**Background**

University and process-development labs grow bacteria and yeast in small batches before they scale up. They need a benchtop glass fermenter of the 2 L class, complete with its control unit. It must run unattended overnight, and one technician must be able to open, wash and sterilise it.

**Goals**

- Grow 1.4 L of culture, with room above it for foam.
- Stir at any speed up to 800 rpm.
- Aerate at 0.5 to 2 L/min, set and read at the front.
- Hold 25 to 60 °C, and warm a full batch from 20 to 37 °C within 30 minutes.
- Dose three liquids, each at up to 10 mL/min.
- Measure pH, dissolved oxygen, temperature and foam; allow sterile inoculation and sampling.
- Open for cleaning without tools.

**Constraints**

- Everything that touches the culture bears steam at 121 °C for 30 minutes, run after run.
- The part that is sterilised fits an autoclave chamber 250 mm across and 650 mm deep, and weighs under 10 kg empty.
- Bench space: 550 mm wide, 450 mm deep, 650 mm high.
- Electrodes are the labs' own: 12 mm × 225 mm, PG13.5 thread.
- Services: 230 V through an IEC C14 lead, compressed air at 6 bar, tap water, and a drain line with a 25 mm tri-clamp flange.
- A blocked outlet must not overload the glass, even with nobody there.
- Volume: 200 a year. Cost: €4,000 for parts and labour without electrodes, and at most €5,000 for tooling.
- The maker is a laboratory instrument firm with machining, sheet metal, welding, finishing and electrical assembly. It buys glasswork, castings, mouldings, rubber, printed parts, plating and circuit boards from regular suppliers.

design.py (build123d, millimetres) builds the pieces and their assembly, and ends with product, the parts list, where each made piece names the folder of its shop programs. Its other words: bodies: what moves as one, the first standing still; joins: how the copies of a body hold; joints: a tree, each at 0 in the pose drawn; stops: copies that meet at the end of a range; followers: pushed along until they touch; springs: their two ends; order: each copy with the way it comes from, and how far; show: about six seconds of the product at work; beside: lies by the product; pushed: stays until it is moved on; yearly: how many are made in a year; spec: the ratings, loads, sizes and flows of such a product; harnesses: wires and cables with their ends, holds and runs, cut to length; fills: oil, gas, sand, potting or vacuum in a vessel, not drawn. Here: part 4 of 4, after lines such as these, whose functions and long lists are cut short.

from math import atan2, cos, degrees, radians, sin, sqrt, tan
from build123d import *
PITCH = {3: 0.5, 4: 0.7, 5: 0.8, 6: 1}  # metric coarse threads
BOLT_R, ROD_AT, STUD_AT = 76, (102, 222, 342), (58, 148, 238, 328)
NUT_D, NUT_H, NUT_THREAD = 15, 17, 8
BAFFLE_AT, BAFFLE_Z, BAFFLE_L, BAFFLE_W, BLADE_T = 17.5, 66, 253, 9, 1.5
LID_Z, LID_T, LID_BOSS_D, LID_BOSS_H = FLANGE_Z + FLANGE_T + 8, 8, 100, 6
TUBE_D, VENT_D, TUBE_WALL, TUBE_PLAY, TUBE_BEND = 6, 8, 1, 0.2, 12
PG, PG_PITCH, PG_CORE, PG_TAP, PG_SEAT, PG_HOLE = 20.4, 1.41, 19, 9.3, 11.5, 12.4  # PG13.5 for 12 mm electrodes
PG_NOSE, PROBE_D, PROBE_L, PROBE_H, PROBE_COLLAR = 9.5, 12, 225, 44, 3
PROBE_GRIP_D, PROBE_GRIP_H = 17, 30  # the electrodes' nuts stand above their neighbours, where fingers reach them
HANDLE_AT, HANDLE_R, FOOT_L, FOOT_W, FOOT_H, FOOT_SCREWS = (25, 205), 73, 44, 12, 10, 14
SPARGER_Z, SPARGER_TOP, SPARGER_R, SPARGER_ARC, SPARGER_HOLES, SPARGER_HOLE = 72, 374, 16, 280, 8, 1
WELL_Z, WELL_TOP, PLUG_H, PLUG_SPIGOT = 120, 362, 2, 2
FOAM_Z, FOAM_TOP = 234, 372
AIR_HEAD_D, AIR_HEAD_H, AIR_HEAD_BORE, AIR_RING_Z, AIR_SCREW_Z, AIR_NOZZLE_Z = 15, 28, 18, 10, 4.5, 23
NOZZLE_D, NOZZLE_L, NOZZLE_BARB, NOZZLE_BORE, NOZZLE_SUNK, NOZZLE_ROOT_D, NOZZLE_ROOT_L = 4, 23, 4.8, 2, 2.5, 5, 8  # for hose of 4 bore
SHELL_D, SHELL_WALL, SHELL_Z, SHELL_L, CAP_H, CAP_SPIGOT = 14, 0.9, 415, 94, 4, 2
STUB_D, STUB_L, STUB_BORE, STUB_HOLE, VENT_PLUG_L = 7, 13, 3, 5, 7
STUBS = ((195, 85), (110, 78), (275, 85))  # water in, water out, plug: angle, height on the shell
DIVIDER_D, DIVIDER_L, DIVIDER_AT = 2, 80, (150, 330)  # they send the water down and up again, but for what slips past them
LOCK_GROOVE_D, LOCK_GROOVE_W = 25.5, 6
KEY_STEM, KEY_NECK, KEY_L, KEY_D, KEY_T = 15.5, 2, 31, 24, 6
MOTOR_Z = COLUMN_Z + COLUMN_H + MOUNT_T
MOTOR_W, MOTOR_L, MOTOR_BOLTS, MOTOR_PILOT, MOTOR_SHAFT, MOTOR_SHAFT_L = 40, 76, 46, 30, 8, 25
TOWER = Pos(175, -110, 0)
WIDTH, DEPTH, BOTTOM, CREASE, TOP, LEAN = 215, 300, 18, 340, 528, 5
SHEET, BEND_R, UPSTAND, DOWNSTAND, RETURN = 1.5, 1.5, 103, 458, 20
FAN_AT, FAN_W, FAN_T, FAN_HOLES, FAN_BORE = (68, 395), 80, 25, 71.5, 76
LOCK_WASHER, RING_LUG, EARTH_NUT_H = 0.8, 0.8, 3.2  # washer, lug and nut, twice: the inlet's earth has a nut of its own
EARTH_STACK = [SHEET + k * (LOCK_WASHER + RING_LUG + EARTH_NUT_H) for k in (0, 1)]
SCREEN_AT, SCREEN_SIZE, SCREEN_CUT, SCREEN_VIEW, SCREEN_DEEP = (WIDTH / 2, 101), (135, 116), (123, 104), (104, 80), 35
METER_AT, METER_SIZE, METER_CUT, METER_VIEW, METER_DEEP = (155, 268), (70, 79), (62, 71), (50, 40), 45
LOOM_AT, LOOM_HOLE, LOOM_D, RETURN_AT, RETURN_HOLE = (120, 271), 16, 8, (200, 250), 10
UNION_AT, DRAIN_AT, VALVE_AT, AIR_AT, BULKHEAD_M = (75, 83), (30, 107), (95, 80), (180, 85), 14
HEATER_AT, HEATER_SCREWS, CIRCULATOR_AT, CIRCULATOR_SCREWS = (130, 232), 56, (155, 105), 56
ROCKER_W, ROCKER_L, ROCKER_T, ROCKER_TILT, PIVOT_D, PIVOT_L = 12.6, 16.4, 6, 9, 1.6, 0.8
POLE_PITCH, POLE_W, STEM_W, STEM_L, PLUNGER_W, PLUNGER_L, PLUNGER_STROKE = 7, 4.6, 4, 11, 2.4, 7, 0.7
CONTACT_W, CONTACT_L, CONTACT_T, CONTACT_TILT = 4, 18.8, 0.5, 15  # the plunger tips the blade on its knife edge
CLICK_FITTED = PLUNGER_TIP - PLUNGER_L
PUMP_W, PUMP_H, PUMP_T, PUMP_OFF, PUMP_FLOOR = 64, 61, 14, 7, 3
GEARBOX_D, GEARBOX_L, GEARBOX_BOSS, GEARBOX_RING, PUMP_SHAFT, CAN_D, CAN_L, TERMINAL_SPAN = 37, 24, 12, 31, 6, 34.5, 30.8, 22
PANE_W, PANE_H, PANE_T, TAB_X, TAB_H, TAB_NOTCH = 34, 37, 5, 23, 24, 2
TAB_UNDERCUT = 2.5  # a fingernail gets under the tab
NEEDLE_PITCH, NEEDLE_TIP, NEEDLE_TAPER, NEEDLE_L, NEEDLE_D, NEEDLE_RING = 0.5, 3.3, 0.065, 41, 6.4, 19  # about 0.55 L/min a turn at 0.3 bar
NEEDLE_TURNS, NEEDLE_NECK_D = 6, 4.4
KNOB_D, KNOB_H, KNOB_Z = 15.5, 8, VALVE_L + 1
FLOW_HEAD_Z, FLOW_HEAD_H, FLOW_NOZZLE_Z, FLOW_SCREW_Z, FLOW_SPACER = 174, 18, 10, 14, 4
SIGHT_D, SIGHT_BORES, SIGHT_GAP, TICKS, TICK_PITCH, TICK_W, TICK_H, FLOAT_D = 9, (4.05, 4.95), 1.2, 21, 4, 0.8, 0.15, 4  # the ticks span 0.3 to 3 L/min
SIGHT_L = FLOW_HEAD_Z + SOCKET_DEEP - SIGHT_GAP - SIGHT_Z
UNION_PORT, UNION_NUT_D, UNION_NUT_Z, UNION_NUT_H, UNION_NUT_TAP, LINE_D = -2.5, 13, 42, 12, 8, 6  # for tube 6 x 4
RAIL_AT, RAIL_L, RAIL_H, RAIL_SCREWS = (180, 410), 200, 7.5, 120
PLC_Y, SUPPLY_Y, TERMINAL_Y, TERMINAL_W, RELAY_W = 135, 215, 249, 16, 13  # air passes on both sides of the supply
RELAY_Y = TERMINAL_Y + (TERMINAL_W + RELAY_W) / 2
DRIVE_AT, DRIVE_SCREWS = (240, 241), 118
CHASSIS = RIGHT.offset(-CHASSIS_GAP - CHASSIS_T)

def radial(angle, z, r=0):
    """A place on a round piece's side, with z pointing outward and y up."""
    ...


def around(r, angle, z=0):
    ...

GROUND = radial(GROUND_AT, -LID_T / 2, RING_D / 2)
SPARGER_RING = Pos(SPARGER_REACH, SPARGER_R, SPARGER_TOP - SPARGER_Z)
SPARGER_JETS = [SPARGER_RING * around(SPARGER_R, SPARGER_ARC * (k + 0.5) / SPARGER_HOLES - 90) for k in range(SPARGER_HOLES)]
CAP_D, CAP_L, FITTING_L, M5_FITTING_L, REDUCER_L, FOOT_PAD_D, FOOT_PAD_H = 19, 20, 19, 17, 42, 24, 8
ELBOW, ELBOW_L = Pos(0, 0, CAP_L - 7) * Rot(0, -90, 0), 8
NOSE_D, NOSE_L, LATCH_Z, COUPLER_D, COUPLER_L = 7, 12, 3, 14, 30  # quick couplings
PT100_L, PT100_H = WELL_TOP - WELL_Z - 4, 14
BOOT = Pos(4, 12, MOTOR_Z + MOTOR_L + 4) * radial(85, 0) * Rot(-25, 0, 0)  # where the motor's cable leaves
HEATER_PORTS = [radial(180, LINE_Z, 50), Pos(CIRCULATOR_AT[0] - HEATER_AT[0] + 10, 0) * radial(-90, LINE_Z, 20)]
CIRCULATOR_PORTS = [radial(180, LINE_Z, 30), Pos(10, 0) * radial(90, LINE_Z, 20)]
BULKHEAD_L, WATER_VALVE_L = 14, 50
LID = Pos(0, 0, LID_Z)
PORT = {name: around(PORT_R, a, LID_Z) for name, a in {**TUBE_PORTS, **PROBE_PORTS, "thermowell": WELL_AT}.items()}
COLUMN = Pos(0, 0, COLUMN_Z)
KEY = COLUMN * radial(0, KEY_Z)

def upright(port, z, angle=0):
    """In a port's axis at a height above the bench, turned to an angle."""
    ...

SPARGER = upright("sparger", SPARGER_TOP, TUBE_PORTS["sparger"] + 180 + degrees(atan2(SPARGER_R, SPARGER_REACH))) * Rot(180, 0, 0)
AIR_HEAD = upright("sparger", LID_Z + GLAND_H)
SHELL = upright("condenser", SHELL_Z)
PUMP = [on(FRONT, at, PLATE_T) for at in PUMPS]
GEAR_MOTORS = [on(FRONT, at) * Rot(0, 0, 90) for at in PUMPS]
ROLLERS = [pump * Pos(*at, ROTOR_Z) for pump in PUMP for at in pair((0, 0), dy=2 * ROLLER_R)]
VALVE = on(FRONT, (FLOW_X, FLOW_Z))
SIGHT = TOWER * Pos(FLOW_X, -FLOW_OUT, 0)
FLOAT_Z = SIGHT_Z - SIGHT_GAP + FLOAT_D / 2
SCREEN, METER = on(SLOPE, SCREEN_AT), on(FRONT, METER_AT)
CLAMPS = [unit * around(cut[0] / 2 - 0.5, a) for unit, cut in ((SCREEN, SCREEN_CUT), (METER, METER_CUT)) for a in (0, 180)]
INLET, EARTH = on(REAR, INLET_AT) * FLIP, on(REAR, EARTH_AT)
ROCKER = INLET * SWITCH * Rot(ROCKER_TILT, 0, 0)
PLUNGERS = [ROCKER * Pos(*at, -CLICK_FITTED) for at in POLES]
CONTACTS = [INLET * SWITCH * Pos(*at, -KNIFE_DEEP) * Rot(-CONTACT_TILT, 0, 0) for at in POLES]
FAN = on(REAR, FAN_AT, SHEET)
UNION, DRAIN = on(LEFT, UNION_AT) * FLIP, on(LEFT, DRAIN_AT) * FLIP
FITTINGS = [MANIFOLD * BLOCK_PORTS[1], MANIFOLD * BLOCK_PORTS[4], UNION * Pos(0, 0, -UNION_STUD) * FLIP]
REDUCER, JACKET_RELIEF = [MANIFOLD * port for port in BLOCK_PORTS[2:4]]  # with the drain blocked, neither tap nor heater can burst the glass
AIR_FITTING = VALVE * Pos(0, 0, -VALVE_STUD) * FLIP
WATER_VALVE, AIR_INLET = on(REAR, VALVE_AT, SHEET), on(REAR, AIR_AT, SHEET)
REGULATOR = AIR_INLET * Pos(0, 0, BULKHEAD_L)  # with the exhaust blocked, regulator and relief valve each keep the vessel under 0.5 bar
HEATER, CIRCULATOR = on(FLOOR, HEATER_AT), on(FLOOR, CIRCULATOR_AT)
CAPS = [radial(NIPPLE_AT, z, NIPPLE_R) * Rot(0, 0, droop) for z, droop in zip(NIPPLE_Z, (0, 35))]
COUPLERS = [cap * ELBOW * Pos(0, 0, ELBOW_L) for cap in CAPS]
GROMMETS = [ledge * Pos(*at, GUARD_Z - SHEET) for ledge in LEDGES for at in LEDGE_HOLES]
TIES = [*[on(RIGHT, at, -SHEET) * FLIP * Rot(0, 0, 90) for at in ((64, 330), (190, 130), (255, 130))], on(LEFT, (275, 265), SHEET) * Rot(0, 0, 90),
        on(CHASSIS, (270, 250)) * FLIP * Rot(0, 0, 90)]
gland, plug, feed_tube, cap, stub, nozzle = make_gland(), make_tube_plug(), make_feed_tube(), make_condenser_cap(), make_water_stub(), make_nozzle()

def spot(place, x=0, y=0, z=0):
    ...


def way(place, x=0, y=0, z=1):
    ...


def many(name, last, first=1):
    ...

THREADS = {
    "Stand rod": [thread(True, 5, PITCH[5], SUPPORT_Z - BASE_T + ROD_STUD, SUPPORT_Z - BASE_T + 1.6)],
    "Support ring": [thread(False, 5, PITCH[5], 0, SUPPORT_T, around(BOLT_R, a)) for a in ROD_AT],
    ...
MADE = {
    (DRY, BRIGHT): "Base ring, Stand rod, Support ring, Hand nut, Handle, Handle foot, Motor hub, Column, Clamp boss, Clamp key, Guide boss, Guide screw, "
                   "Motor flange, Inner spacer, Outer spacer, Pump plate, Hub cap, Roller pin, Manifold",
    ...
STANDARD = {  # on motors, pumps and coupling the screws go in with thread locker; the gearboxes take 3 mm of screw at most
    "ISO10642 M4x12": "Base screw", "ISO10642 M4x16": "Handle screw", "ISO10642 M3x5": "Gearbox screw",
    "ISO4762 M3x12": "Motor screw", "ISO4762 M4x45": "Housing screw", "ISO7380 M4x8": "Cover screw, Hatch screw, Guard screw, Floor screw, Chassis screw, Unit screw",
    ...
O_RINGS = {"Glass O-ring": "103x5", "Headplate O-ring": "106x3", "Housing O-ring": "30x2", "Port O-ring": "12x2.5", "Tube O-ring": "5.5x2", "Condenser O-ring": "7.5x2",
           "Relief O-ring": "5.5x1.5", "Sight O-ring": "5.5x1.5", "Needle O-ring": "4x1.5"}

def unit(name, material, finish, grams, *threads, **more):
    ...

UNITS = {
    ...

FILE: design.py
    "Tie mount": unit("self-adhesive cable tie mount 19 x 19", "PA6", "white plastic", 1),
}
PIECES = {
    **{name: {"folder": name.lower().replace(" ", "_"), "material": material, "finish": finish} for (material, finish), names in MADE.items() for name in names.split(", ")},
    **{name: {"bought": size, "finish": "stainless steel"} for size, names in STANDARD.items() for name in names.split(", ")},
    **{name: {"bought": f"ORING {size}", "material": "rubber EPDM", "finish": "black rubber"} for name, size in O_RINGS.items()},
    **UNITS,
}
for name, threads in THREADS.items():
    PIECES[name]["threads"] = threads
PIECES["Baffle band"]["flexible"] = True
PIECES["Glass O-ring"]["material"] = "silicone"  # 50 Shore
for name in ("Bearing inner ring", "Bearing outer ring"):
    PIECES[name] |= {"material": "stainless steel 420", "kind": "S6900-2RS, contact seals and grease for 150 C"}
for name in ("Backing nut", "Pump nut", "Cover nut", "Hatch nut", "Guard nut", "Floor nut", "Foot nut", "Chassis standoff", "Earth stud"):
    PIECES[name] |= {"material": "stainless steel 420", "kind": "self-clinching, hardened, for stainless sheet up to 88 HRB"}  # harder than the 304 panels


def each(copies, other, how):
    return [[copy, other, how] for copy in copies]


def shared(name, count, k):
    """The copies that belong to the k-th of several like groups."""
    return many(name, count * (k + 1), count * k + 1)


JOINS = [
    # Welds are TIG where no other kind is named
    *[join for band in many("Baffle band", 2) for join in each(many("Baffle", 4), band, "weld")],
    *[[f"Handle-{k}", f"Handle foot-{k}", "weld"] for k in (1, 2)],
    *[join for k in (0, 1) for join in each(shared("Turbine blade", 6, k), f"Turbine hub-{k + 1}", "weld")],
    ["Tube plug-1", "Sparger-1", "weld"], *each(["Tube plug-2", "Headplate-1"], "Thermowell-1", "weld"), ["Nozzle-1", "Air head-1", "weld"], ["Nozzle-2", "Flow head-1", "weld"],
    *each(many("Feed tube", 3), "Feed plug-1", "weld"),  # by laser
    *each([*many("Divider", 2), *many("Condenser cap", 2), "Spout-1"], "Exhaust tube-1", "weld"),
    *each([*many("Condenser cap", 2), *many("Water stub", 2), "Condenser plug-1"], "Condenser shell-1", "weld"),
    *each(["Clamp boss-1", "Guide boss-1", "Motor flange-1"], "Column-1", "weld"),
    ["Tube socket-1", "Valve body-1", "weld"],
    *each(["Left side-1", "Right side-1"], "Floor panel-1", "weld"),
    *each(["Left side-1", "Right side-1", "Floor panel-1"], "Front panel-1", "weld"),
    ["Blanking plate-1", "Backing plate-1", "weld"], ["Ledge-1", "Left side-1", "weld"], ["Ledge-2", "Right side-1", "weld"],  # spot welds
    *each(many("Baffle band", 2), "Vessel-1", "clamp"),  # they spring outward and keep the hanging baffles from rattling
    ["Seal seat-1", "Seal housing-1", "press"],  # in a rubber cup that is drawn as one with the seat
    ["Seal head-1", "Shaft-1", "press"], ["Circlip-1", "Shaft-1", "snap"],
    *each(many("Bearing inner ring", 2), "Shaft-1", "press"),
    *each(many("Drive pin", 2), "Motor hub-1", "press"), ["Check valve-1", "Drain ferrule-1", "press"],

    *[[ring, tube, "crimp"] for ring, tube in zip([*many("Olive", 3), "Condenser olive-1"], ("Foam probe-1", "Harvest tube-1", "Sparger-1", "Exhaust tube-1"))],  # by the glands' cones
    *[join for k in (1, 2) for join in ([f"Jacket coupler-{k}", f"Nipple cap-{k}", "snap"], [f"Guard nut-{k}", f"Ledge-{k}", "press"],
                                        *each(many("Hose grommet", 2 * k + 1, 2 * k), f"Ledge-{k}", "snap"))],
    ["Headplate O-ring-1", "Headplate-1", "press"],  # held by its own stretch
    *each([*many("Foot nut", 4), *many("Floor nut", 4)], "Floor panel-1", "press"),
    *each([*many("Cover nut", 3), *many("Hatch nut", 4)], "Left side-1", "press"),
    *each([*many("Cover nut", 6, 4), *many("Chassis standoff", 5)], "Right side-1", "press"),
    *each([*many("Pump nut", 12), "Earth stud-1"], "Front panel-1", "press"),
    *each(many("Backing nut", 2), "Backing plate-1", "press"),
    *each([*many("Chassis nut", 4), *many("Board standoff", 4)], "Chassis-1", "press"),
    *[join for k in range(3) for join in (*each(shared("Keeper pin", 4, k), f"Pump body-{k + 1}", "press"), *each(shared("Roller pin", 2, k), f"Pump rotor-{k + 1}", "press"),
                                          *each([*shared("Magnet", 4, k), f"Hub cap-{k + 1}"], f"Pump cover-{k + 1}", "glue"))],
    *each(many("Panel clamp", 2), "Touch panel-1", "clamp"), *each(many("Panel clamp", 4, 3), "Transmitter-1", "clamp"),
    ["Mains inlet-1", "Front panel-1", "snap"], *each(["Loom bush-1", "Hose grommet-1"], "Left side-1", "snap"),
    *each(["PLC-1", "Power supply-1", "Terminal block-1", "Heater relay-1", *many("End stop", 2)], "Rail-1", "snap"),
    ["Touch screen-1", "Touch panel-1", "glue"], *each(["Transmitter display-1", *many("Transmitter key", 5)], "Transmitter-1", "glue"),  # they come bonded in their units
    *[[f"Pump tube-{k}", f"Pump body-{k}", "clamp"] for k in (1, 2, 3)],  # pinched in its channels, and comes out by hand
    *each(many("Tie mount", 3), "Right side-1", "glue"), ["Tie mount-4", "Left side-1", "glue"], ["Tie mount-5", "Chassis-1", "glue"],
]
BODIES = {
    "frame": [],
    "lid": ["Headplate-1", *many("Handle foot", 2), *many("Handle", 2), *many("Handle screw", 4), "Headplate O-ring-1", *many("Tube O-ring", 4), *many("Gland", 2), "Air gland-1",
            *many("Olive", 3), "Condenser olive-1", "Septum-1", "Septum screw-1", "Relief O-ring-1", "Vessel relief valve-1", *many("Housing screw", 3),
            "Air head set screw-1", "Sparger-1", *many("Tube plug", 2), "Air head-1", "Nozzle-1", "Harvest tube-1", "Thermowell-1", "Foam probe-1",
            *many("Port O-ring", 3), "Feed plug-1", *many("Feed tube", 3), "Condenser gland-1", "Condenser O-ring-1", "Exhaust tube-1", "Spout-1", "Condenser shell-1",
            *many("Condenser cap", 2), *many("Divider", 2), *many("Water stub", 2), "Condenser plug-1", "Housing O-ring-1", "Seal housing-1", "Seal seat-1", "Bearing housing-1",
            *many("Bearing outer ring", 2), "Outer spacer-1"],
    "stirrer": ["Shaft-1", "Seal head-1", *many("Bearing inner ring", 2), "Inner spacer-1", "Circlip-1", *many("Turbine hub", 2), *many("Turbine blade", 12),
                *many("Hub set screw", 4), "Stop ring-1", "Shaft hub-1"],
    "drive": ["Column-1", "Clamp boss-1", "Guide boss-1", "Guide screw-1", "Motor flange-1", "Servo motor-1", *many("Motor screw", 4)],
    "motor": ["Servo shaft-1", "Motor hub-1", "Hub set screw-5", *many("Drive pin", 2)],
    "key": ["Clamp key-1"],
    **{name: [f"{name}-1"] for name in ("pH probe", "pH probe nut", "Oxygen probe", "Oxygen probe nut", "Temperature sensor")},
    **{f"nut {k}": [f"Hand nut-{k}"] for k in (1, 2, 3, 4)},
    **{f"pump {k}": [f"Gear motor shaft-{k}", f"Pump rotor-{k}", f"Rotor set screw-{k}", *shared("Roller pin", 2, k - 1)] for k in (1, 2, 3)},
    **{f"roller {k}": [f"Roller-{k}"] for k in range(1, 7)},
    **{f"cover {k}": [f"Pump cover-{k}", f"Hub cap-{k}", *shared("Magnet", 4, k - 1)] for k in (1, 2, 3)},
    "needle": ["Needle-1", "Needle O-ring-1", "Knob-1", "Knob set screw-1"],
    "float": ["Float-1"],
    "rocker": ["Mains rocker-1", *many("Rocker spring", 2)],
    **{f"plunger {k}": [f"Rocker plunger-{k}"] for k in (1, 2)},
    **{f"contact {k}": [f"Contact blade-{k}"] for k in (1, 2)},
    "fan": ["Fan rotor-1"],
}
NUT_TURNS, KEY_TURNS, PROBE_TURNS = 13, 12, 5  # until each is off its thread
KEY_FREE, NEEDLE_OPEN, FLOAT_OPEN = 360 * 2, 360 * 4, 64  # four turns pass 2.3 L/min
PROBES = {"pH probe": PORT["ph"], "Oxygen probe": PORT["oxygen"]}
LID_LIFT, DRIVE_LIFT, FLOAT_RISE = 320, 50, round(SIGHT_L + 2 * SIGHT_GAP - FLOAT_D, 1)


def joint(name, kind, parent, place, **more):
    return {"name": name, "type": kind, "on": parent, "moves": name, "at": spot(place), "axis": way(place), **more}


JOINTS = [
    *[joint(f"nut {k}", "screw", "frame", around(BOLT_R, a, LID_Z), pitch=PITCH[5], range=[0, 360 * NUT_TURNS], comes_out=True) for k, a in enumerate(STUD_AT, 1)],
    joint("lid", "slide", "frame", LID, range=[0, LID_LIFT], loose=True, after={f"nut {k}": 360 * NUT_TURNS for k in (1, 2, 3, 4)}),
    joint("stirrer", "hinge", "lid", LID),
    *[joint(name, "slide", "lid", port, range=[0, PROBE_L + PG_NOSE], loose=True, after={f"{name} nut": 360 * PROBE_TURNS}) for name, port in PROBES.items()],
    *[joint(f"{name} nut", "screw", "lid", port, pitch=PG_PITCH, range=[0, 360 * PROBE_TURNS], comes_out=True) for name, port in PROBES.items()],
    joint("Temperature sensor", "slide", "lid", PORT["thermowell"], range=[0, PT100_L + 2], loose=True),
    joint("drive", "slide", "lid", COLUMN, range=[0, DRIVE_LIFT], loose=True, after={"key": KEY_FREE}),
    joint("key", "screw", "drive", KEY, pitch=PITCH[6], range=[0, 360 * KEY_TURNS], comes_out=True),
    joint("motor", "hinge", "drive", COLUMN),
    *[joint(f"pump {k}", "hinge", "frame", place) for k, place in enumerate(PUMP, 1)],
    *[joint(f"roller {k}", "hinge", f"pump {(k + 1) // 2}", place) for k, place in enumerate(ROLLERS, 1)],
    *[joint(f"cover {k}", "slide", "frame", place, range=[0, 15], loose=True, holds_by=[f"Magnet-{4 * k}", f"Keeper pin-{4 * k}"]) for k, place in enumerate(PUMP, 1)],
    joint("needle", "screw", "frame", VALVE, pitch=NEEDLE_PITCH, range=[0, 360 * NEEDLE_TURNS], holds_by=["Needle O-ring-1", "Valve body-1"]),
    joint("float", "slide", "frame", SIGHT * Pos(0, 0, FLOAT_Z), range=[0, FLOAT_RISE], holds_by="load"),
    joint("rocker", "hinge", "frame", ROCKER * Rot(0, -90, 0), range=[0, 2 * ROCKER_TILT], holds_by=["Rocker plunger-1", "Contact blade-1"]),
    *[joint(f"contact {k}", "hinge", "frame", place * Rot(0, 90, 0), range=[0, 2 * CONTACT_TILT]) for k, place in enumerate(CONTACTS, 1)],
    *[joint(f"plunger {k}", "slide", "rocker", place, range=[0, PLUNGER_STROKE]) for k, place in enumerate(PLUNGERS, 1)],
    joint("fan", "hinge", "frame", FAN),
]
ABOVE, BELOW, AHEAD, BEHIND, LEFTWARD, RIGHTWARD = [0, 0, 1], [0, 0, -1], [0, -1, 0], [0, 1, 0], [-1, 0, 0], [1, 0, 0]


def put(copies, side=None, travel=20, **more):
    return {"put": [copies] if isinstance(copies, str) else copies, **({"from": side, "travel": travel} if side else {}), **more}


def group(name, *steps):
    return {"group": name, "steps": list(steps)}


def by_back(copies, *moves):
    """Brought in through the cabinet's open back."""
    return put(copies, path=[*moves, [0, DEPTH + 20, 0]])


def gland_steps(ring, wedge, gland, tube, side, travel):
    return [put(ring, ABOVE), put(wedge, ABOVE), put(gland, ABOVE), put(tube, side, travel)]


def rotor_steps(k):
    return [group(f"rotor {k}", put(f"Pump rotor-{k}"), put(shared("Roller", 2, k - 1), AHEAD), put(shared("Roller pin", 2, k - 1), AHEAD)),
            put(f"@rotor {k}", AHEAD), put(f"Rotor set screw-{k}", LEFTWARD, 5)]


def cover_steps(k):
    return [group(f"pane {k}", put(f"Pump cover-{k}"), put(shared("Magnet", 4, k - 1), BEHIND), put(f"Hub cap-{k}", AHEAD)), put(f"@pane {k}", AHEAD)]


def turbine_steps(k):
    return [group(f"turbine {k}", put(f"Turbine hub-{k}"), *[put(name, way(Rot(0, 0, 30 + 60 * i), 1, 0, 0)) for i, name in enumerate(shared("Turbine blade", 6, k - 1))]),
            put(f"@turbine {k}", BELOW, 90), put(f"Hub set screw-{k}", RIGHTWARD, 8)]


ORDER = [
    put("Support ring-1"), put(many("Stand rod", 3), BELOW), put("Base ring-1", BELOW), put(many("Base screw", 3), BELOW),
    put("Cushion-1", ABOVE), put("Vessel-1", ABOVE, 320), put(many("Nipple cap", 2), way(CAPS[0])),
    *[put(f"Jacket coupler-{k}", way(place)) for k, place in enumerate(COUPLERS, 1)],
    put([*many("Ring spacer", 4), "Glass O-ring-1"], ABOVE), put("Flange ring-1", ABOVE),
    *[put(f"Flange bolt-{k}", path=[[0, 0, -55], spot(around(60, a))]) for k, a in enumerate(STUD_AT, 1)],
    group("baffles", put(many("Baffle band", 2)), *[put(f"Baffle-{k + 1}", way(Rot(0, 0, BAFFLE_AT + 90 * k), -1, 0, 0)) for k in range(4)]), put("@baffles", ABOVE, 270),
    group("spindle", put("Shaft-1"), put(["Bearing inner ring-1", "Bearing outer ring-1"], ABOVE, 90), put(["Inner spacer-1", "Outer spacer-1"], ABOVE, 80),
          put(["Bearing inner ring-2", "Bearing outer ring-2"], ABOVE, 30), put("Circlip-1", ABOVE, 25), put("Bearing housing-1", ABOVE, 85),
          put("Shaft hub-1", ABOVE, 30), put("Hub set screw-3", RIGHTWARD, 15)),
    group("seal", put("Seal housing-1"), put("Seal seat-1", BELOW), put("Housing O-ring-1", BELOW)),
    group("sparger", put("Sparger-1"), put("Tube plug-1", way(SPARGER * SPARGER_RING * Rot(0, 0, SPARGER_ARC), 1, 0, 0), 4)),
    group("well", put("Thermowell-1"), put("Tube plug-2", BELOW)),
    group("air head", put("Air head-1"), put("Nozzle-1", RIGHTWARD), put("Tube O-ring-4", BELOW)),
    group("feed", put("Feed plug-1"), *[put(name, ABOVE, 150) for name in many("Feed tube", 3)]),
    group("condenser", put("Exhaust tube-1"), put("Condenser cap-2", BELOW, 200), *[put(f"Divider-{k}", way(Rot(0, 0, a), 1, 0, 0)) for k, a in enumerate(DIVIDER_AT, 1)],
          put("Condenser shell-1", BELOW, 190), put("Condenser cap-1", BELOW, 100), put("Spout-1", ABOVE),
          *[put(name, way(radial(*at))) for name, at in zip(("Water stub-1", "Water stub-2", "Condenser plug-1"), STUBS)]),
    *[group(f"handle {k}", put(f"Handle foot-{k}"), put(f"Handle-{k}", ABOVE)) for k in (1, 2)],
    group("lid", put("Headplate-1"), put("@well", ABOVE, 230), put(["@handle 1", "@handle 2"], ABOVE), put([*many("Handle screw", 4), "Headplate O-ring-1"], BELOW),
          put(["Relief O-ring-1", "Septum-1"], ABOVE), put(["Vessel relief valve-1", "Septum screw-1"], ABOVE),
          put("@seal", ABOVE, 40), put("@spindle", ABOVE, 280), put(many("Housing screw", 3), ABOVE, 95),
          put("Seal head-1", BELOW, 260), put("Stop ring-1", BELOW, 250), put("Hub set screw-4", RIGHTWARD, 8), *turbine_steps(2), *turbine_steps(1),
          *gland_steps("Tube O-ring-3", "Olive-3", "Air gland-1", "@sparger", BELOW, 60), put("@air head", ABOVE), put("Air head set screw-1", RIGHTWARD, 10),
          *gland_steps("Tube O-ring-1", "Olive-1", "Gland-1", "Foam probe-1", ABOVE, 130), *gland_steps("Tube O-ring-2", "Olive-2", "Gland-2", "Harvest tube-1", ABOVE, 340),
          *gland_steps("Condenser O-ring-1", "Condenser olive-1", "Condenser gland-1", "@condenser", ABOVE, 45),
          put(many("Port O-ring", 3), ABOVE), put("@feed", ABOVE, 120)),
    put("@lid", ABOVE, 340), put(many("Hand nut", 4), ABOVE, 25), put("Temperature sensor-1", ABOVE, 250),
    *[put([f"{name}-1", f"{name} nut-1"], ABOVE, 250) for name in PROBES],
    group("hub", put("Motor hub-1"), put(many("Drive pin", 2), BELOW)),
    group("motor", put(["Servo motor-1", "Servo shaft-1"]), put("@hub", BELOW, 30), put("Hub set screw-5", RIGHTWARD, 10)),
    group("drive", put("Column-1"), put("Motor flange-1", ABOVE), put(["Clamp boss-1", "Guide boss-1"], RIGHTWARD), put("@motor", ABOVE, 70), put(many("Motor screw", 4), BELOW),
          put("Guide screw-1", RIGHTWARD)),
    put("@drive", ABOVE, DRIVE_LIFT), put("Clamp key-1", RIGHTWARD),
    *[group(f"ledge {k}", put(f"Ledge-{k}"), put(f"Guard nut-{k}", BELOW)) for k in (1, 2)],
    group("left", put("Left side-1"), put(many("Cover nut", 3), AHEAD), put(many("Hatch nut", 4), RIGHTWARD), put("@ledge 1", RIGHTWARD, 40)),
    group("right", put("Right side-1"), put(many("Cover nut", 6, 4), AHEAD), put(many("Chassis standoff", 5), RIGHTWARD), put("@ledge 2", LEFTWARD, 40)),
    group("front", put("Front panel-1"), put([*many("Pump nut", 12), "Earth stud-1"], BEHIND)),
    group("blank", put("Backing plate-1"), put("Blanking plate-1", AHEAD), put(many("Backing nut", 2), BEHIND)),
    group("pumps", put("Pump plate-1"), *[put([f"Gear motor-{k}", f"Gear motor shaft-{k}"], BEHIND, 30) for k in (1, 2, 3)], put(many("Gearbox screw", 9), AHEAD),
          put(many("Pump body", 3), AHEAD, 30), put(many("Keeper pin", 12), AHEAD), *[step for k in (1, 2, 3) for step in rotor_steps(k)]),
    group("needle", put("Needle-1"), put("Needle O-ring-1", BEHIND), put("Knob-1", AHEAD), put("Knob set screw-1", BELOW, 8)),
    group("valve", put("Valve body-1"), put("Tube socket-1", ABOVE), put("@needle", AHEAD, 30), put("Needle stop screw-1", BELOW), put("Sight O-ring-1", ABOVE)),
    group("head", put("Flow head-1"), put("Nozzle-2", RIGHTWARD), put("Sight O-ring-2", BELOW), put("Head spacer-1", BEHIND)),
    group("manifold", put("Manifold-1"), *[put(f"Water fitting-{k + 1}", way(FITTINGS[k])) for k in range(2)], put("Pressure reducer-1", way(REDUCER))),
    group("drain", put("Drain ferrule-1"), put("Check valve-1", RIGHTWARD)),
    group("air inlet", put("Air inlet-1"), put("Air regulator-1", AHEAD)),
    group("chassis", put("Chassis-1"), put([*many("Chassis nut", 4), *many("Board standoff", 4)], RIGHTWARD),
          put(["Rail-1", "Servo drive-1", "Driver board-1", "Tie mount-5"], LEFTWARD), put([*many("Unit screw", 4), *many("Board screw", 4)], LEFTWARD),
          *[put(name, LEFTWARD) for name in ("PLC-1", "Power supply-1", "Terminal block-1", "Heater relay-1", "End stop-1", "End stop-2")]),
    group("cover", put("Rear cover-1"), put(["Fan-1", "Fan rotor-1"], AHEAD), put(many("Fan screw", 4), BEHIND)),
    group("tower", put("Floor panel-1"), put(many("Foot nut", 4), ABOVE), put(many("Floor nut", 4), BELOW), put("@left", LEFTWARD, 30), put("@right", RIGHTWARD, 30),
          put("@front", ABOVE, 520), *[put([f"Foot pad-{k}", f"Foot stem-{k}"], BELOW) for k in (1, 2, 3, 4)],
          by_back(many("Hose grommet", 3, 2), [0, 0, -25], [60, 0, 0]), by_back(many("Hose grommet", 5, 4), [0, 0, -25], [-60, 0, 0]),
          by_back("@blank", [0, 10, 0], [60, 0, 120]), put(many("Backing screw", 2), AHEAD), put("@pumps", AHEAD, 70), put(many("Pump screw", 12), AHEAD, 25),
          put("@valve", AHEAD), *[by_back(name, [0, 15, 0], [-20, 0, 70]) for name in ("Valve nut-1", "Air fitting-1")],
          put("Sight tube-1", ABOVE), put("Float-1", ABOVE, 100), put("@head", ABOVE), by_back("Head screw-1"),
          put(["Touch panel-1", "Touch screen-1"], way(SCREEN), 45), put(["Transmitter-1", "Transmitter display-1", *many("Transmitter key", 5)], AHEAD, 55),
          *[by_back(f"Panel clamp-{k}", way(place, 6, 0, 0), [0, 50, 0], way(place, -30, 0, 0)) for k, place in enumerate(CLAMPS, 1)],
          put(["Flow union-1", "Loom bush-1", "Hose grommet-1"], LEFTWARD), put("Union nut-1", LEFTWARD),
          *[by_back(name, [20, 0, 0], [40, 0, 120]) for name in ("Bulkhead nut-1", "Water fitting-3")], by_back("@manifold", [0, 90, 0], [60, 0, 30]),
          put("@drain", LEFTWARD), by_back("Jacket relief valve-1", [0, 0, -8], [90, 0, 0], [0, 0, 110]),
          by_back("Circulator-1", [0, 0, 90]), by_back("Flow heater-1", [0, 13, 0], [0, 0, 90]), by_back("Jacket relief valve-2", [0, -10, 0], [0, 0, 110]), by_back(many("Floor screw", 4), [0, 0, 90]),
          by_back(["Water valve-1", "@air inlet"], [0, -15, 0], [0, 0, 70]), put(many("Bulkhead nut", 3, 2), BEHIND),
          by_back(many("Tie mount", 3), [-50, 0, 0]), by_back("Tie mount-4", [30, 0, 0]),
          *[by_back(name, [0, -15, 0], [0, 0, -60]) for name in ("Earth washer-1", "Earth nut-1", "Earth washer-2", "Earth nut-2")],
          by_back("@chassis", [-34, 0, 0], [0, 0, -22]), by_back(many("Chassis screw", 5), [-135, 0, 0], [0, 0, -20]),
          put(["Mains inlet-1", "Mains rocker-1", *many("Rocker spring", 2), *many("Rocker plunger", 2), *many("Contact blade", 2)], BEHIND, 40),
          put("Splash guard-1", BEHIND, DEPTH + 10), by_back(many("Guard screw", 2), [0, 0, 12]),
          put(many("Pump tube", 3), AHEAD), *[step for k in (1, 2, 3) for step in cover_steps(k)]),
    put("@tower", RIGHTWARD, 50), put("@cover", BEHIND, 40), put(many("Cover screw", 6), BEHIND),
    put("Hatch-1", LEFTWARD), put(many("Hatch screw", 4), LEFTWARD), put("Autoclave cap-1", ABOVE),
]


# Wiring and hoses

def cab(x, y, z):
    return spot(TOWER, x, y, z)


def end(copy, by, at, out, row=None, **more):
    return {"on": copy, "by": by, "at": at, "out": out, **({"row": row} if row else {}), **more}


def mouth(copy, by, place, z, **more):
    return end(copy, by, spot(place, z=z), way(place), **more)


def plug(ref, **more):
    return {"board": "Driver board-1", "ref": ref, **more}


def tie(k):
    return {"tie": f"Tie mount-{k}", "at": spot(TIES[k - 1], z=8.5), "along": way(TIES[k - 1], 1, 0, 0)}


def harness(name, ends, runs, after="Mains inlet-1", **more):
    return {"name": name, "after": after, "ends": ends, "runs": runs, **more}


def two_wires(net, start, pin, finish, amps, first=1):
    """Plus and return of one 24 V load, from a plug of the board."""
    return [["+24V", f"{start}.{pin}", f"{finish}.{first}", "AWG22 red", amps], [net, f"{start}.{pin + 1}", f"{finish}.{first + 1}", "AWG22 black", amps]]


def mains(start, finish, amps):
    return [[net, f"{start}.{k}", f"{finish}.{k}", f"0.75 mm2 {colour}", amps * (net != "PE")] for k, (net, colour) in enumerate((("L", "brown"), ("N", "blue"), ("PE", "green-yellow")), 1)]


def line(name, kind, d, start, finish, *via, **more):
    """One ready-made cable or hose."""
    return harness(name, {"a": start, "b": finish}, [["a", *via, "b"]], cables=[{"kind": kind, "d": d, "from": "a", "to": "b"}], **more)


def hose(name, start, finish, *via, **more):
    return line(name, "black PA12 hose 6x4", LINE_D, start, finish, *via, **more)


def water(k):
    return mouth(f"Water fitting-{k}", "fitting", FITTINGS[k - 1], FITTING_L)


def earth(k):
    return end("Earth stud-1", "ring M4", spot(EARTH, z=EARTH_STACK[k] + LOCK_WASHER), (LEFTWARD, BELOW)[k], AHEAD)


SENSORS = {"ph": ("pH probe-1", "BNC", PROBE_H + LID_Z), "oxygen": ("Oxygen probe-1", "M8 4", PROBE_H + LID_Z),
           "thermowell": ("Temperature sensor-1", "M8 4", WELL_TOP + PT100_H), "foam": ("Foam probe-1", "bullet", FOAM_TOP)}
SENSOR_LEADS = {"ph": ("low-noise coax", 2, ("pH", "pH ref")), "oxygen": ("screened sensor lead", 2.2, ("cathode", "anode", "NTC+", "NTC-")),
                "thermowell": ("screened sensor lead", 2.2, ("Pt I+", "Pt U+", "Pt U-", "Pt I-"))}
MOTOR_CORES = [("U", "red 0.5 mm2", 2.5), ("V", "white 0.5 mm2", 2.5), ("W", "black 0.5 mm2", 2.5), ("+5V", "pink", 0.1), ("0V", "grey", 0.1), ("SD+", "orange", 0.01), ("SD-", "violet", 0.01),
               ("SCREEN", "brown", 0)]
PLC_FACE, DRIVE_FACE = CHASSIS.origin.X - RAIL_H - 70, CHASSIS.origin.X - 76
HARNESSES = [
    harness("Inlet", {"in": end("Mains inlet-1", "spade 4.8", spot(INLET, 9, 0, -32), AHEAD, pins={"1": spot(INLET, 16, 0, -32), "2": spot(INLET, 2, 0, -32)}),
                      "rail": end("Terminal block-1", "ferrule", cab(168, TERMINAL_Y, 434), ABOVE, RIGHTWARD, pitch=8)},
            [["in", 100, cab(125, 238, 490), "rail"]], wires=mains("in", "rail", 3)[:2]),
    harness("Inlet earth", {"in": end("Mains inlet-1", "spade 4.8", spot(INLET, -12, 0, -32), AHEAD), "stud": earth(0)},
            [["in", 80, cab(146, 255, 497), "stud"]], wires=[["PE", "in.1", "stud.1", "1.5 mm2 green-yellow"]]),
    harness("Rail earth", {"stud": earth(1), "rail": end("Terminal block-1", "ferrule", cab(186, TERMINAL_Y, 434), ABOVE)},
            [["stud", 70, cab(184, 268, 472), "rail"]], wires=[["PE", "stud.1", "rail.1", "1.5 mm2 green-yellow"]]),
    harness("Mains", {"rail": end("Terminal block-1", "ferrule", cab(174, TERMINAL_Y, 386), BELOW, RIGHTWARD, pitch=8),
                      "supply": end("Power supply-1", "ferrule", cab(95, SUPPLY_Y, 347.5), BELOW, BEHIND, pitch=7.6),
                      "relay": end("Heater relay-1", "ferrule", cab(148, RELAY_Y, 450), ABOVE, RIGHTWARD, pitch=10),
                      "heater": end("Flow heater-1", "lead", cab(150, HEATER_AT[1], 65.5), ABOVE, RIGHTWARD, pitch=7.6)},
            [["rail", 50, "y"], ["y", 100, cab(120, 232, 322), "supply"], ["y", 200, cab(150, 284, 340), cab(148, 284, 465), "relay"],
             {"via": ["y", 100, "u", 125, spot(GROMMETS[2], z=15), spot(GROMMETS[2], z=-12), "t"], "cover": "sleeve"}, ["t", 100, cab(175, 235, 108), "heater"]],
            holds={"y": {"at": cab(168, 255, 335), "along": BELOW}, "u": tie(5), "t": tie(3)},
            wires=[*mains("rail", "supply", 0.7), *mains("rail", "heater", 1.3)[1:],
                   ["L", "rail.1", "relay.1", "0.75 mm2 brown", 1.3], ["L_HEAT", "relay.2", "heater.1", "0.75 mm2 brown", 1.3]]),
    harness("Supply", {"supply": end("Power supply-1", "ferrule", cab(175, SUPPLY_Y - 8, 347.5), BELOW, AHEAD, pitch=7.6), "board": plug("J1")},
            [["supply", 60, "board"]], wires=[["GND", "supply.1", "board.1", "0.75 mm2 black", 2], ["VIN", "supply.2", "board.2", "0.75 mm2 red", 2]]),
    harness("Drive supply", {"supply": end("Power supply-1", "ferrule", cab(145, SUPPLY_Y, 347.5), BELOW, BEHIND, pitch=7.6),
                             "drive": end("Servo drive-1", "ferrule", cab(140, DRIVE_AT[0], DRIVE_AT[1] + 53), ABOVE, BEHIND, pitch=7.6)},
            [["supply", 54, "drive"]], wires=[["GND", "supply.1", "drive.1", "0.75 mm2 black", 2.5], ["VIN", "supply.2", "drive.2", "0.75 mm2 red", 2.5]]),
    harness("PLC", {"board": plug("J2"), "plc": end("PLC-1", "ferrule", cab(145, PLC_Y, 360), BELOW, AHEAD, pitch=5)}, [["board", 100, "plc"]],
            wires=two_wires("GND", "board", 1, "plc", 0.35) + [[f"{net}_ON", f"board.{k}", f"plc.{k}", "AWG24 blue", 0.01] for k, net in enumerate(("HEAT", "VALVE", "FLOW", "PUMP1", "PUMP2", "PUMP3"), 3)]),
    harness("Relay", {"board": plug("J5", keyed="label"), "relay": end("Heater relay-1", "ferrule", cab(188, RELAY_Y, 370), BELOW, RIGHTWARD, pitch=8)},
            [["board", 180, cab(170, 214, 270), cab(190, 235, 318), "relay"]], wires=two_wires("HEAT", "board", 1, "relay", 0.02)),
    harness("Pumps", {"board": plug("J3"), **{f"m{k}": end(f"Gear motor-{k}", "solder", spot(place, 0, -PUMP_OFF, -GEARBOX_L - CAN_L - 6), BEHIND, ABOVE, pitch=TERMINAL_SPAN)
                                              for k, place in enumerate(GEAR_MOTORS, 1)}},
            [["board", 110, "t"], ["t", 185, spot(GROMMETS[1], z=18), spot(GROMMETS[1], z=-15), "m1"], ["t", 80, "m2"], ["t", 115, "m3"]], holds={"t": {"at": cab(95, 110, 208), "along": LEFTWARD}},
            wires=[wire for k in (1, 2, 3) for wire in two_wires(f"PUMP{k}", "board", 2 * k - 1, f"m{k}", 0.25)]),
    harness("Water", {"board": plug("J4", fitted_in_place=True), "valve": end("Water valve-1", "spade 4.8", cab(VALVE_AT[0], 265.5, 108), AHEAD, RIGHTWARD, pitch=12),
                      "pump": end("Circulator-1", "lead", cab(170, CIRCULATOR_AT[1], 65.5), ABOVE, RIGHTWARD, pitch=3)},
            [["board", 135, spot(GROMMETS[3], z=18), spot(GROMMETS[3], z=-12), "t"], ["t", 130, cab(200, 150, 100), "pump"], ["t", 160, cab(150, 195, 108), "valve"]], holds={"t": tie(2)},
            wires=two_wires("VALVE", "board", 1, "valve", 0.21) + two_wires("FLOW", "board", 3, "pump", 0.33)),
    harness("Panel", {"board": plug("J6"), "screen": end("Touch panel-1", "pluggable 3.81 2", spot(SCREEN, 40, -35, -SCREEN_DEEP), way(SCREEN, 0, 0, -1), RIGHTWARD),
                      "meter": end("Transmitter-1", "ferrule", spot(METER, 20, 25, -METER_DEEP), BEHIND, RIGHTWARD, pitch=5)},
            [["board", 45, "y"], ["y", 45, "meter"], ["y", 75, "t", 115, "screen"]], holds={"y": {"at": cab(180, 88, 275), "along": ABOVE}, "t": tie(1)},
            wires=two_wires("GND", "board", 1, "screen", 0.17) + two_wires("GND", "board", 3, "meter", 0.13)),
    harness("Fan", {"board": plug("J7", keyed="label"), "fan": end("Fan-1", "JST XH 2", spot(FAN, 0, -FAN_W / 2, 12), BELOW, RIGHTWARD)},
            [["board", 270, cab(120, 200, 205), cab(30, 260, 205), "t", 160, "fan"]], holds={"t": tie(4)}, wires=two_wires("GND", "board", 1, "fan", 0.09)),
    line("Screen bus", "Cat6 patch cable", 4, end("PLC-1", "RJ45", cab(PLC_FACE, PLC_Y - 10, 440), LEFTWARD, BEHIND),
         end("Touch panel-1", "RJ45", spot(SCREEN, -45, 10, -SCREEN_DEEP), way(SCREEN, 0, 0, -1), RIGHTWARD), 90),
    line("Drive bus", "Cat6 patch cable", 4, end("PLC-1", "RJ45", cab(PLC_FACE, PLC_Y + 25, 380), LEFTWARD, BEHIND), end("Servo drive-1", "RJ45", cab(DRIVE_FACE, DRIVE_AT[0], DRIVE_AT[1] + 34), LEFTWARD, BEHIND), 195),
    line("Meter bus", "RS485 twisted pair cable", 3.5, end("PLC-1", "pluggable 3.81 3", cab(PLC_FACE, PLC_Y - 10, 380), LEFTWARD, BEHIND),
         end("Transmitter-1", "pluggable 3.81 3", spot(METER, -15, 25, -METER_DEEP), BEHIND, RIGHTWARD), 140),
    harness("Vessel loom", {"motor": mouth("Servo motor-1", "lead", BOOT, 0), "drive": end("Servo drive-1", "Micro-Fit 2x4", cab(DRIVE_FACE, DRIVE_AT[0], DRIVE_AT[1] - 21), LEFTWARD, ABOVE, fitted_in_place=True),
                            **{name: mouth(copy, by, upright(name, z), 0) for name, (copy, by, z) in SENSORS.items()}, "ground": mouth("Headplate-1", "bullet", LID * GROUND, 0),
                            **{f"{name} in": end("Transmitter-1", "ferrule", spot(METER, 12 * k - 18, -20, -METER_DEEP), BEHIND, ABOVE, pitch=3.5) for k, name in enumerate(SENSORS)}},
            [["motor", 230, [6, 50, 560], [2, 58, 490], [20, 68, 430], "y"], *[[name, length, "y"] for name, length in zip([*SENSORS, "ground"], (80, 95, 80, 135, 90))],
             {"via": ["y", 230, [47, 78, 350], [75, 68, 313], [118, 45, 280], "bush"], "cover": "sleeve"}, ["bush", 60, "z"], ["z", 200, cab(90, 160, 250), cab(70, 215, 225), "drive"],
             *[["z", 120 + 10 * k, f"{name} in"] for k, name in enumerate(SENSORS)]],
            after="@tower", holds={"y": {"at": [34, 74, 392], "along": [0.28, 0, -0.96]}, "bush": {"by": "Loom bush-1", "at": cab(SHEET / 2, *LOOM_AT), "along": RIGHTWARD},
                                   "z": {"at": cab(60, *LOOM_AT), "along": RIGHTWARD}},
            wires=[["foam+", "foam in.1", "foam.1", "AWG24 black", 0.001], ["foam-", "foam in.2", "ground.1", "AWG24 black", 0.001]],
            cables=[{"kind": "screened hybrid servo cable", "d": 5.2, "from": "motor", "to": "drive",
                     "cores": [[net, str(k), str(k), colour, amps] for k, (net, colour, amps) in enumerate(MOTOR_CORES, 1)]},
                    *[{"kind": kind, "d": d, "from": name, "to": f"{name} in",
                       "cores": [[net, str(k), str(k), colour, 0.001] for k, (net, colour) in enumerate(zip(nets, ("white", "black", "blue", "brown")), 1)]}
                      for name, (kind, d, nets) in SENSOR_LEADS.items()]]),
    hose("Jacket return", mouth("Jacket coupler-2", "fitting", COUPLERS[1], COUPLER_L), water(1), 140, [85, 90, 250], [125, 90, 244], "g",
         280, cab(45, 170, 238), cab(16, 70, 225), spot(GROMMETS[0], z=18), spot(GROMMETS[0], z=-12), after="@tower",
         holds={"g": {"by": "Hose grommet-1", "at": cab(SHEET / 2, *RETURN_AT), "along": RIGHTWARD}}),
    hose("Jacket flow", mouth("Union nut-1", "fitting", UNION, UNION_NUT_Z + UNION_NUT_H), mouth("Jacket coupler-1", "fitting", COUPLERS[0], COUPLER_L),
         170, [88, -10, 76], [88, 55, 56], after="@tower"),
    hose("Tap water", mouth("Water valve-1", "fitting", WATER_VALVE, WATER_VALVE_L), mouth("Pressure reducer-1", "fitting", REDUCER, REDUCER_L), 235),
    hose("Suction", water(2), mouth("Circulator-1", "fitting", CIRCULATOR * CIRCULATOR_PORTS[0], 12), 165, cab(45, 135, 75)),
    hose("Circulator to heater", mouth("Circulator-1", "fitting", CIRCULATOR * CIRCULATOR_PORTS[1], 12), mouth("Flow heater-1", "fitting", HEATER * HEATER_PORTS[1], 12, after="Flow heater-1"), 63.3,
         after="Circulator-1"),  # the heater is pushed onto it before either unit is screwed down
    hose("Heater to union", mouth("Flow heater-1", "fitting", HEATER * HEATER_PORTS[0], 12), water(3), 230, cab(30, 200, 50), cab(70, 125, 55)),
    hose("Air", mouth("Air regulator-1", "fitting", REGULATOR, REDUCER_L), mouth("Air fitting-1", "fitting", AIR_FITTING, M5_FITTING_L), 230),
]


def act(name, moved, last, grip, at, hold, by, curve):
    return {"act": name, "joint": moved, "from": 0, "to": last, "grip": grip, "at": at, "hold": hold, "by": by, "curve": curve, "source": "worked"}


def flow(of, bar, inlet, outlet, clear, **more):
    return {"of": of, "bar": bar, "in": inlet, "out": outlet, "bore": clear, **more}


def undo(first, running, turns):
    """Torque of a thread that is tight by hand."""
    return [[0, first], [40, 3 * running], [90, running], [360 * turns, running]]


def lift(newtons, travel):
    return [[0, 0], [0.5, newtons], [travel, newtons]]


SPEC = {  # the culture is held at up to 80 C; only the vessel, without motor and hoses, goes to 121 C
    "size": [487, 376, 576], "grams": 23700, "volts": 230, "watts": 500, "rpm": 1000, "range_c": [5, 121], "meets": ["water", "ethanol", "autoclave"], "hot": {"Flow heater-1": 85},
    "wetted": ["Vessel-1", "Flange ring-1", "Glass O-ring-1", "Headplate O-ring-1", "Headplate-1", "Shaft-1", "Turbine hub-1", "Turbine blade-1", "Baffle-1", "Sparger-1", "Harvest tube-1",
               "Thermowell-1", "Feed tube-1", "Exhaust tube-1", "pH probe-1", "Oxygen probe-1", "Foam probe-1", "Feed plug-1", "Baffle band-1", "Seal housing-1", "Seal head-1",
               "Seal seat-1", "Stop ring-1", "Hub set screw-1", "Housing O-ring-1", "Septum-1", "Vessel relief valve-1"],
    "mates": [["Headplate-1", "PG13.5 port"], ["Headplate-1", "electrode 12 hole"], ["Vessel-1", "GL14 neck"], ["Drain ferrule-1", "tri-clamp 25"]],
    "loads": [{"in": "Vessel-1", "bar": 0.5}, {"joint": "stirrer", "newton_metres": 0.2}],
    "flows": [  # the user's hose and sterile filter join the two air nozzles
        flow("air", 6, spot(AIR_INLET, z=-10), spot(REGULATOR, z=2), 3),
        flow("air", 0.3, spot(AIR_FITTING, z=2), spot(SIGHT * radial(0, FLOW_HEAD_Z + FLOW_NOZZLE_Z), z=NOZZLE_L), 0.06, open={"needle": NEEDLE_OPEN, "float": FLOAT_OPEN}, shut={"needle": 0}),
        flow("air", 0.5, spot(AIR_HEAD * radial(0, AIR_NOZZLE_Z), z=NOZZLE_L), spot(SPARGER * SPARGER_JETS[-1], z=TUBE_D / 2 - 0.5), 0.8),
        flow("water", 0.5, *[spot(cap * ELBOW, z=ELBOW_L - 2) for cap in CAPS], 3),
        flow("water", 0.5, *[spot(SHELL * radial(*at, SHELL_D / 2), z=STUB_L - 1) for at in STUBS[:2]], 2),
    ],

    "acts": [
        act("loosen the drive's key", "key", KEY_FREE, "Clamp key-1", spot(KEY, KEY_T / 2, KEY_D / 4, LOCK_GROOVE_D / 2 + KEY_L - 5), "Column-1", [["Clamp key-1", "Bearing housing-1"]], undo(400, 5, 2)),
        act("lift", "drive", DRIVE_LIFT, "Servo motor-1", [0, 0, MOTOR_Z + MOTOR_L / 2], "Base ring-1", [["Column-1", "Bearing housing-1"]], lift(9, DRIVE_LIFT)),
        act("fitting nut", "pH probe nut", 360 * PROBE_TURNS, "pH probe nut-1", spot(PORT["ph"], z=PROBE_GRIP_H - 5), "Headplate-1", [["pH probe nut-1", "pH probe-1"]], undo(500, 10, PROBE_TURNS)),
        act("draw the electrode", "pH probe", PROBE_L + PG_NOSE, "pH probe-1", spot(PORT["ph"], z=PROBE_H - 3), "Headplate-1", [["pH probe-1", "Port O-ring-2"]],
            [[0, 22], [2, 5], [PROBE_L + PG_NOSE, 4]]),
        act("draw the Pt100", "Temperature sensor", PT100_L + 2, "Temperature sensor-1", spot(upright("thermowell", WELL_TOP + PT100_H - 4)), "Headplate-1", [], lift(0.3, PT100_L + 2)),
        act("undo a hand nut", "nut 3", 360 * NUT_TURNS, "Hand nut-3", spot(around(BOLT_R, STUD_AT[2], LID_Z + NUT_H / 2)), "Base ring-1", [["Hand nut-3", "Headplate-1"]], undo(400, 5, NUT_TURNS)),
        act("lift", "lid", LID_LIFT, "Handle-1", spot(around(HANDLE_R + 10, HANDLE_AT[0], LID_Z + 40)), "Base ring-1", [], lift(44, LID_LIFT)),
        act("pull off a pump's cover", "cover 1", 15, "Pump cover-1", spot(PUMP[0], TAB_X - 2, 5, PUMP_T + TAB_UNDERCUT), "Front panel-1", shared("Magnet", 4, 0), [[0, 6], [1, 1.2], [3, 0.1], [15, 0]]),
        act("set the air flow", "needle", NEEDLE_OPEN, "Knob-1", spot(VALVE, z=KNOB_Z + KNOB_H / 2), "Front panel-1", [["Needle O-ring-1", "Valve body-1"]], [[0, 40], [30, 20], [NEEDLE_OPEN, 20]]),
        act("key press", "rocker", 2 * ROCKER_TILT, "Mains rocker-1", spot(ROCKER, 0, 7, ROCKER_T / 2), "Front panel-1",
            [*many("Rocker spring", 2), *[[f"Rocker plunger-{k}", f"Contact blade-{k}"] for k in (1, 2)]], [[0, 0], [0.5, 3.9], [6.5, 3.6], [11, -1], [17.5, -1.6], [18, 2]]),
        {"act": "hose on barb", "mate": "silicone hose of 4 bore", "grip": "Nozzle-1", "at": spot(AIR_HEAD * radial(0, AIR_NOZZLE_Z), z=NOZZLE_L), "hold": "Headplate-1",
         "by": ["the hose's stretch over the barb"], "from": 0, "to": 15, "curve": [[0, 0], [5, 18], [15, 22]], "source": "worked"},
    ],
}

product = {
    "name": "Benchtop glass fermenter, 2 L",
    "yearly": 200,
    "pieces": PIECES,
    "bodies": BODIES,
    "joins": JOINS,
    "joints": JOINTS,
    "stops": [{"joint": "needle", "at": 0, "between": ["Needle-1", "Valve body-1"]},
              {"joint": "needle", "at": 360 * NEEDLE_TURNS, "between": ["Needle-1", "Needle stop screw-1"]}, {"joint": "key", "at": 0, "between": ["Clamp key-1", "Bearing housing-1"]},
              *[{"joint": f"{name} nut", "at": 0, "between": [f"{name} nut-1", f"{name}-1"]} for name in PROBES],
              {"joint": "float", "at": 0, "between": ["Float-1", "Tube socket-1"]}, {"joint": "float", "at": FLOAT_RISE, "between": ["Float-1", "Flow head-1"]},
              *[{"joint": f"nut {k}", "at": 0, "between": [f"Hand nut-{k}", "Headplate-1"]} for k in (1, 2, 3, 4)],
              *[{"joint": "rocker", "at": at, "between": ["Mains rocker-1", "Mains inlet-1"]} for at in (0, 2 * ROCKER_TILT)]],
    "followers": [{"joint": "stirrer", "between": ["Shaft hub-1", "Drive pin-1"], "pushed": True},
                  *[{"joint": f"contact {k}", "between": [f"Contact blade-{k}", "Mains rocker-1"], "pushed": True} for k in (1, 2)],
                  *[{"joint": f"plunger {k}", "between": [f"Rocker plunger-{k}", f"Contact blade-{k}"], "toward": -1} for k in (1, 2)]],
    "springs": [{"copy": f"Rocker spring-{k}", "from": ["rocker", spot(place, z=CLICK_FITTED)], "to": [f"plunger {k}", spot(place)]} for k, place in enumerate(PLUNGERS, 1)],
    "fills": [{"in": "Vessel-1", "of": "water", "litres": 1.5}],
    "beside": ["Autoclave cap-1"],
    "order": ORDER,
    "harnesses": HARNESSES,
    "spec": SPEC,
    "show": [{"light": True, "seconds": 0.5}, {"move": {"needle": NEEDLE_OPEN, "float": FLOAT_OPEN}, "seconds": 1.5},
             {"move": {"motor": 1800, "pump 1": -720, "pump 2": -720, "pump 3": -720}, "seconds": 4, "steady": True}],
}
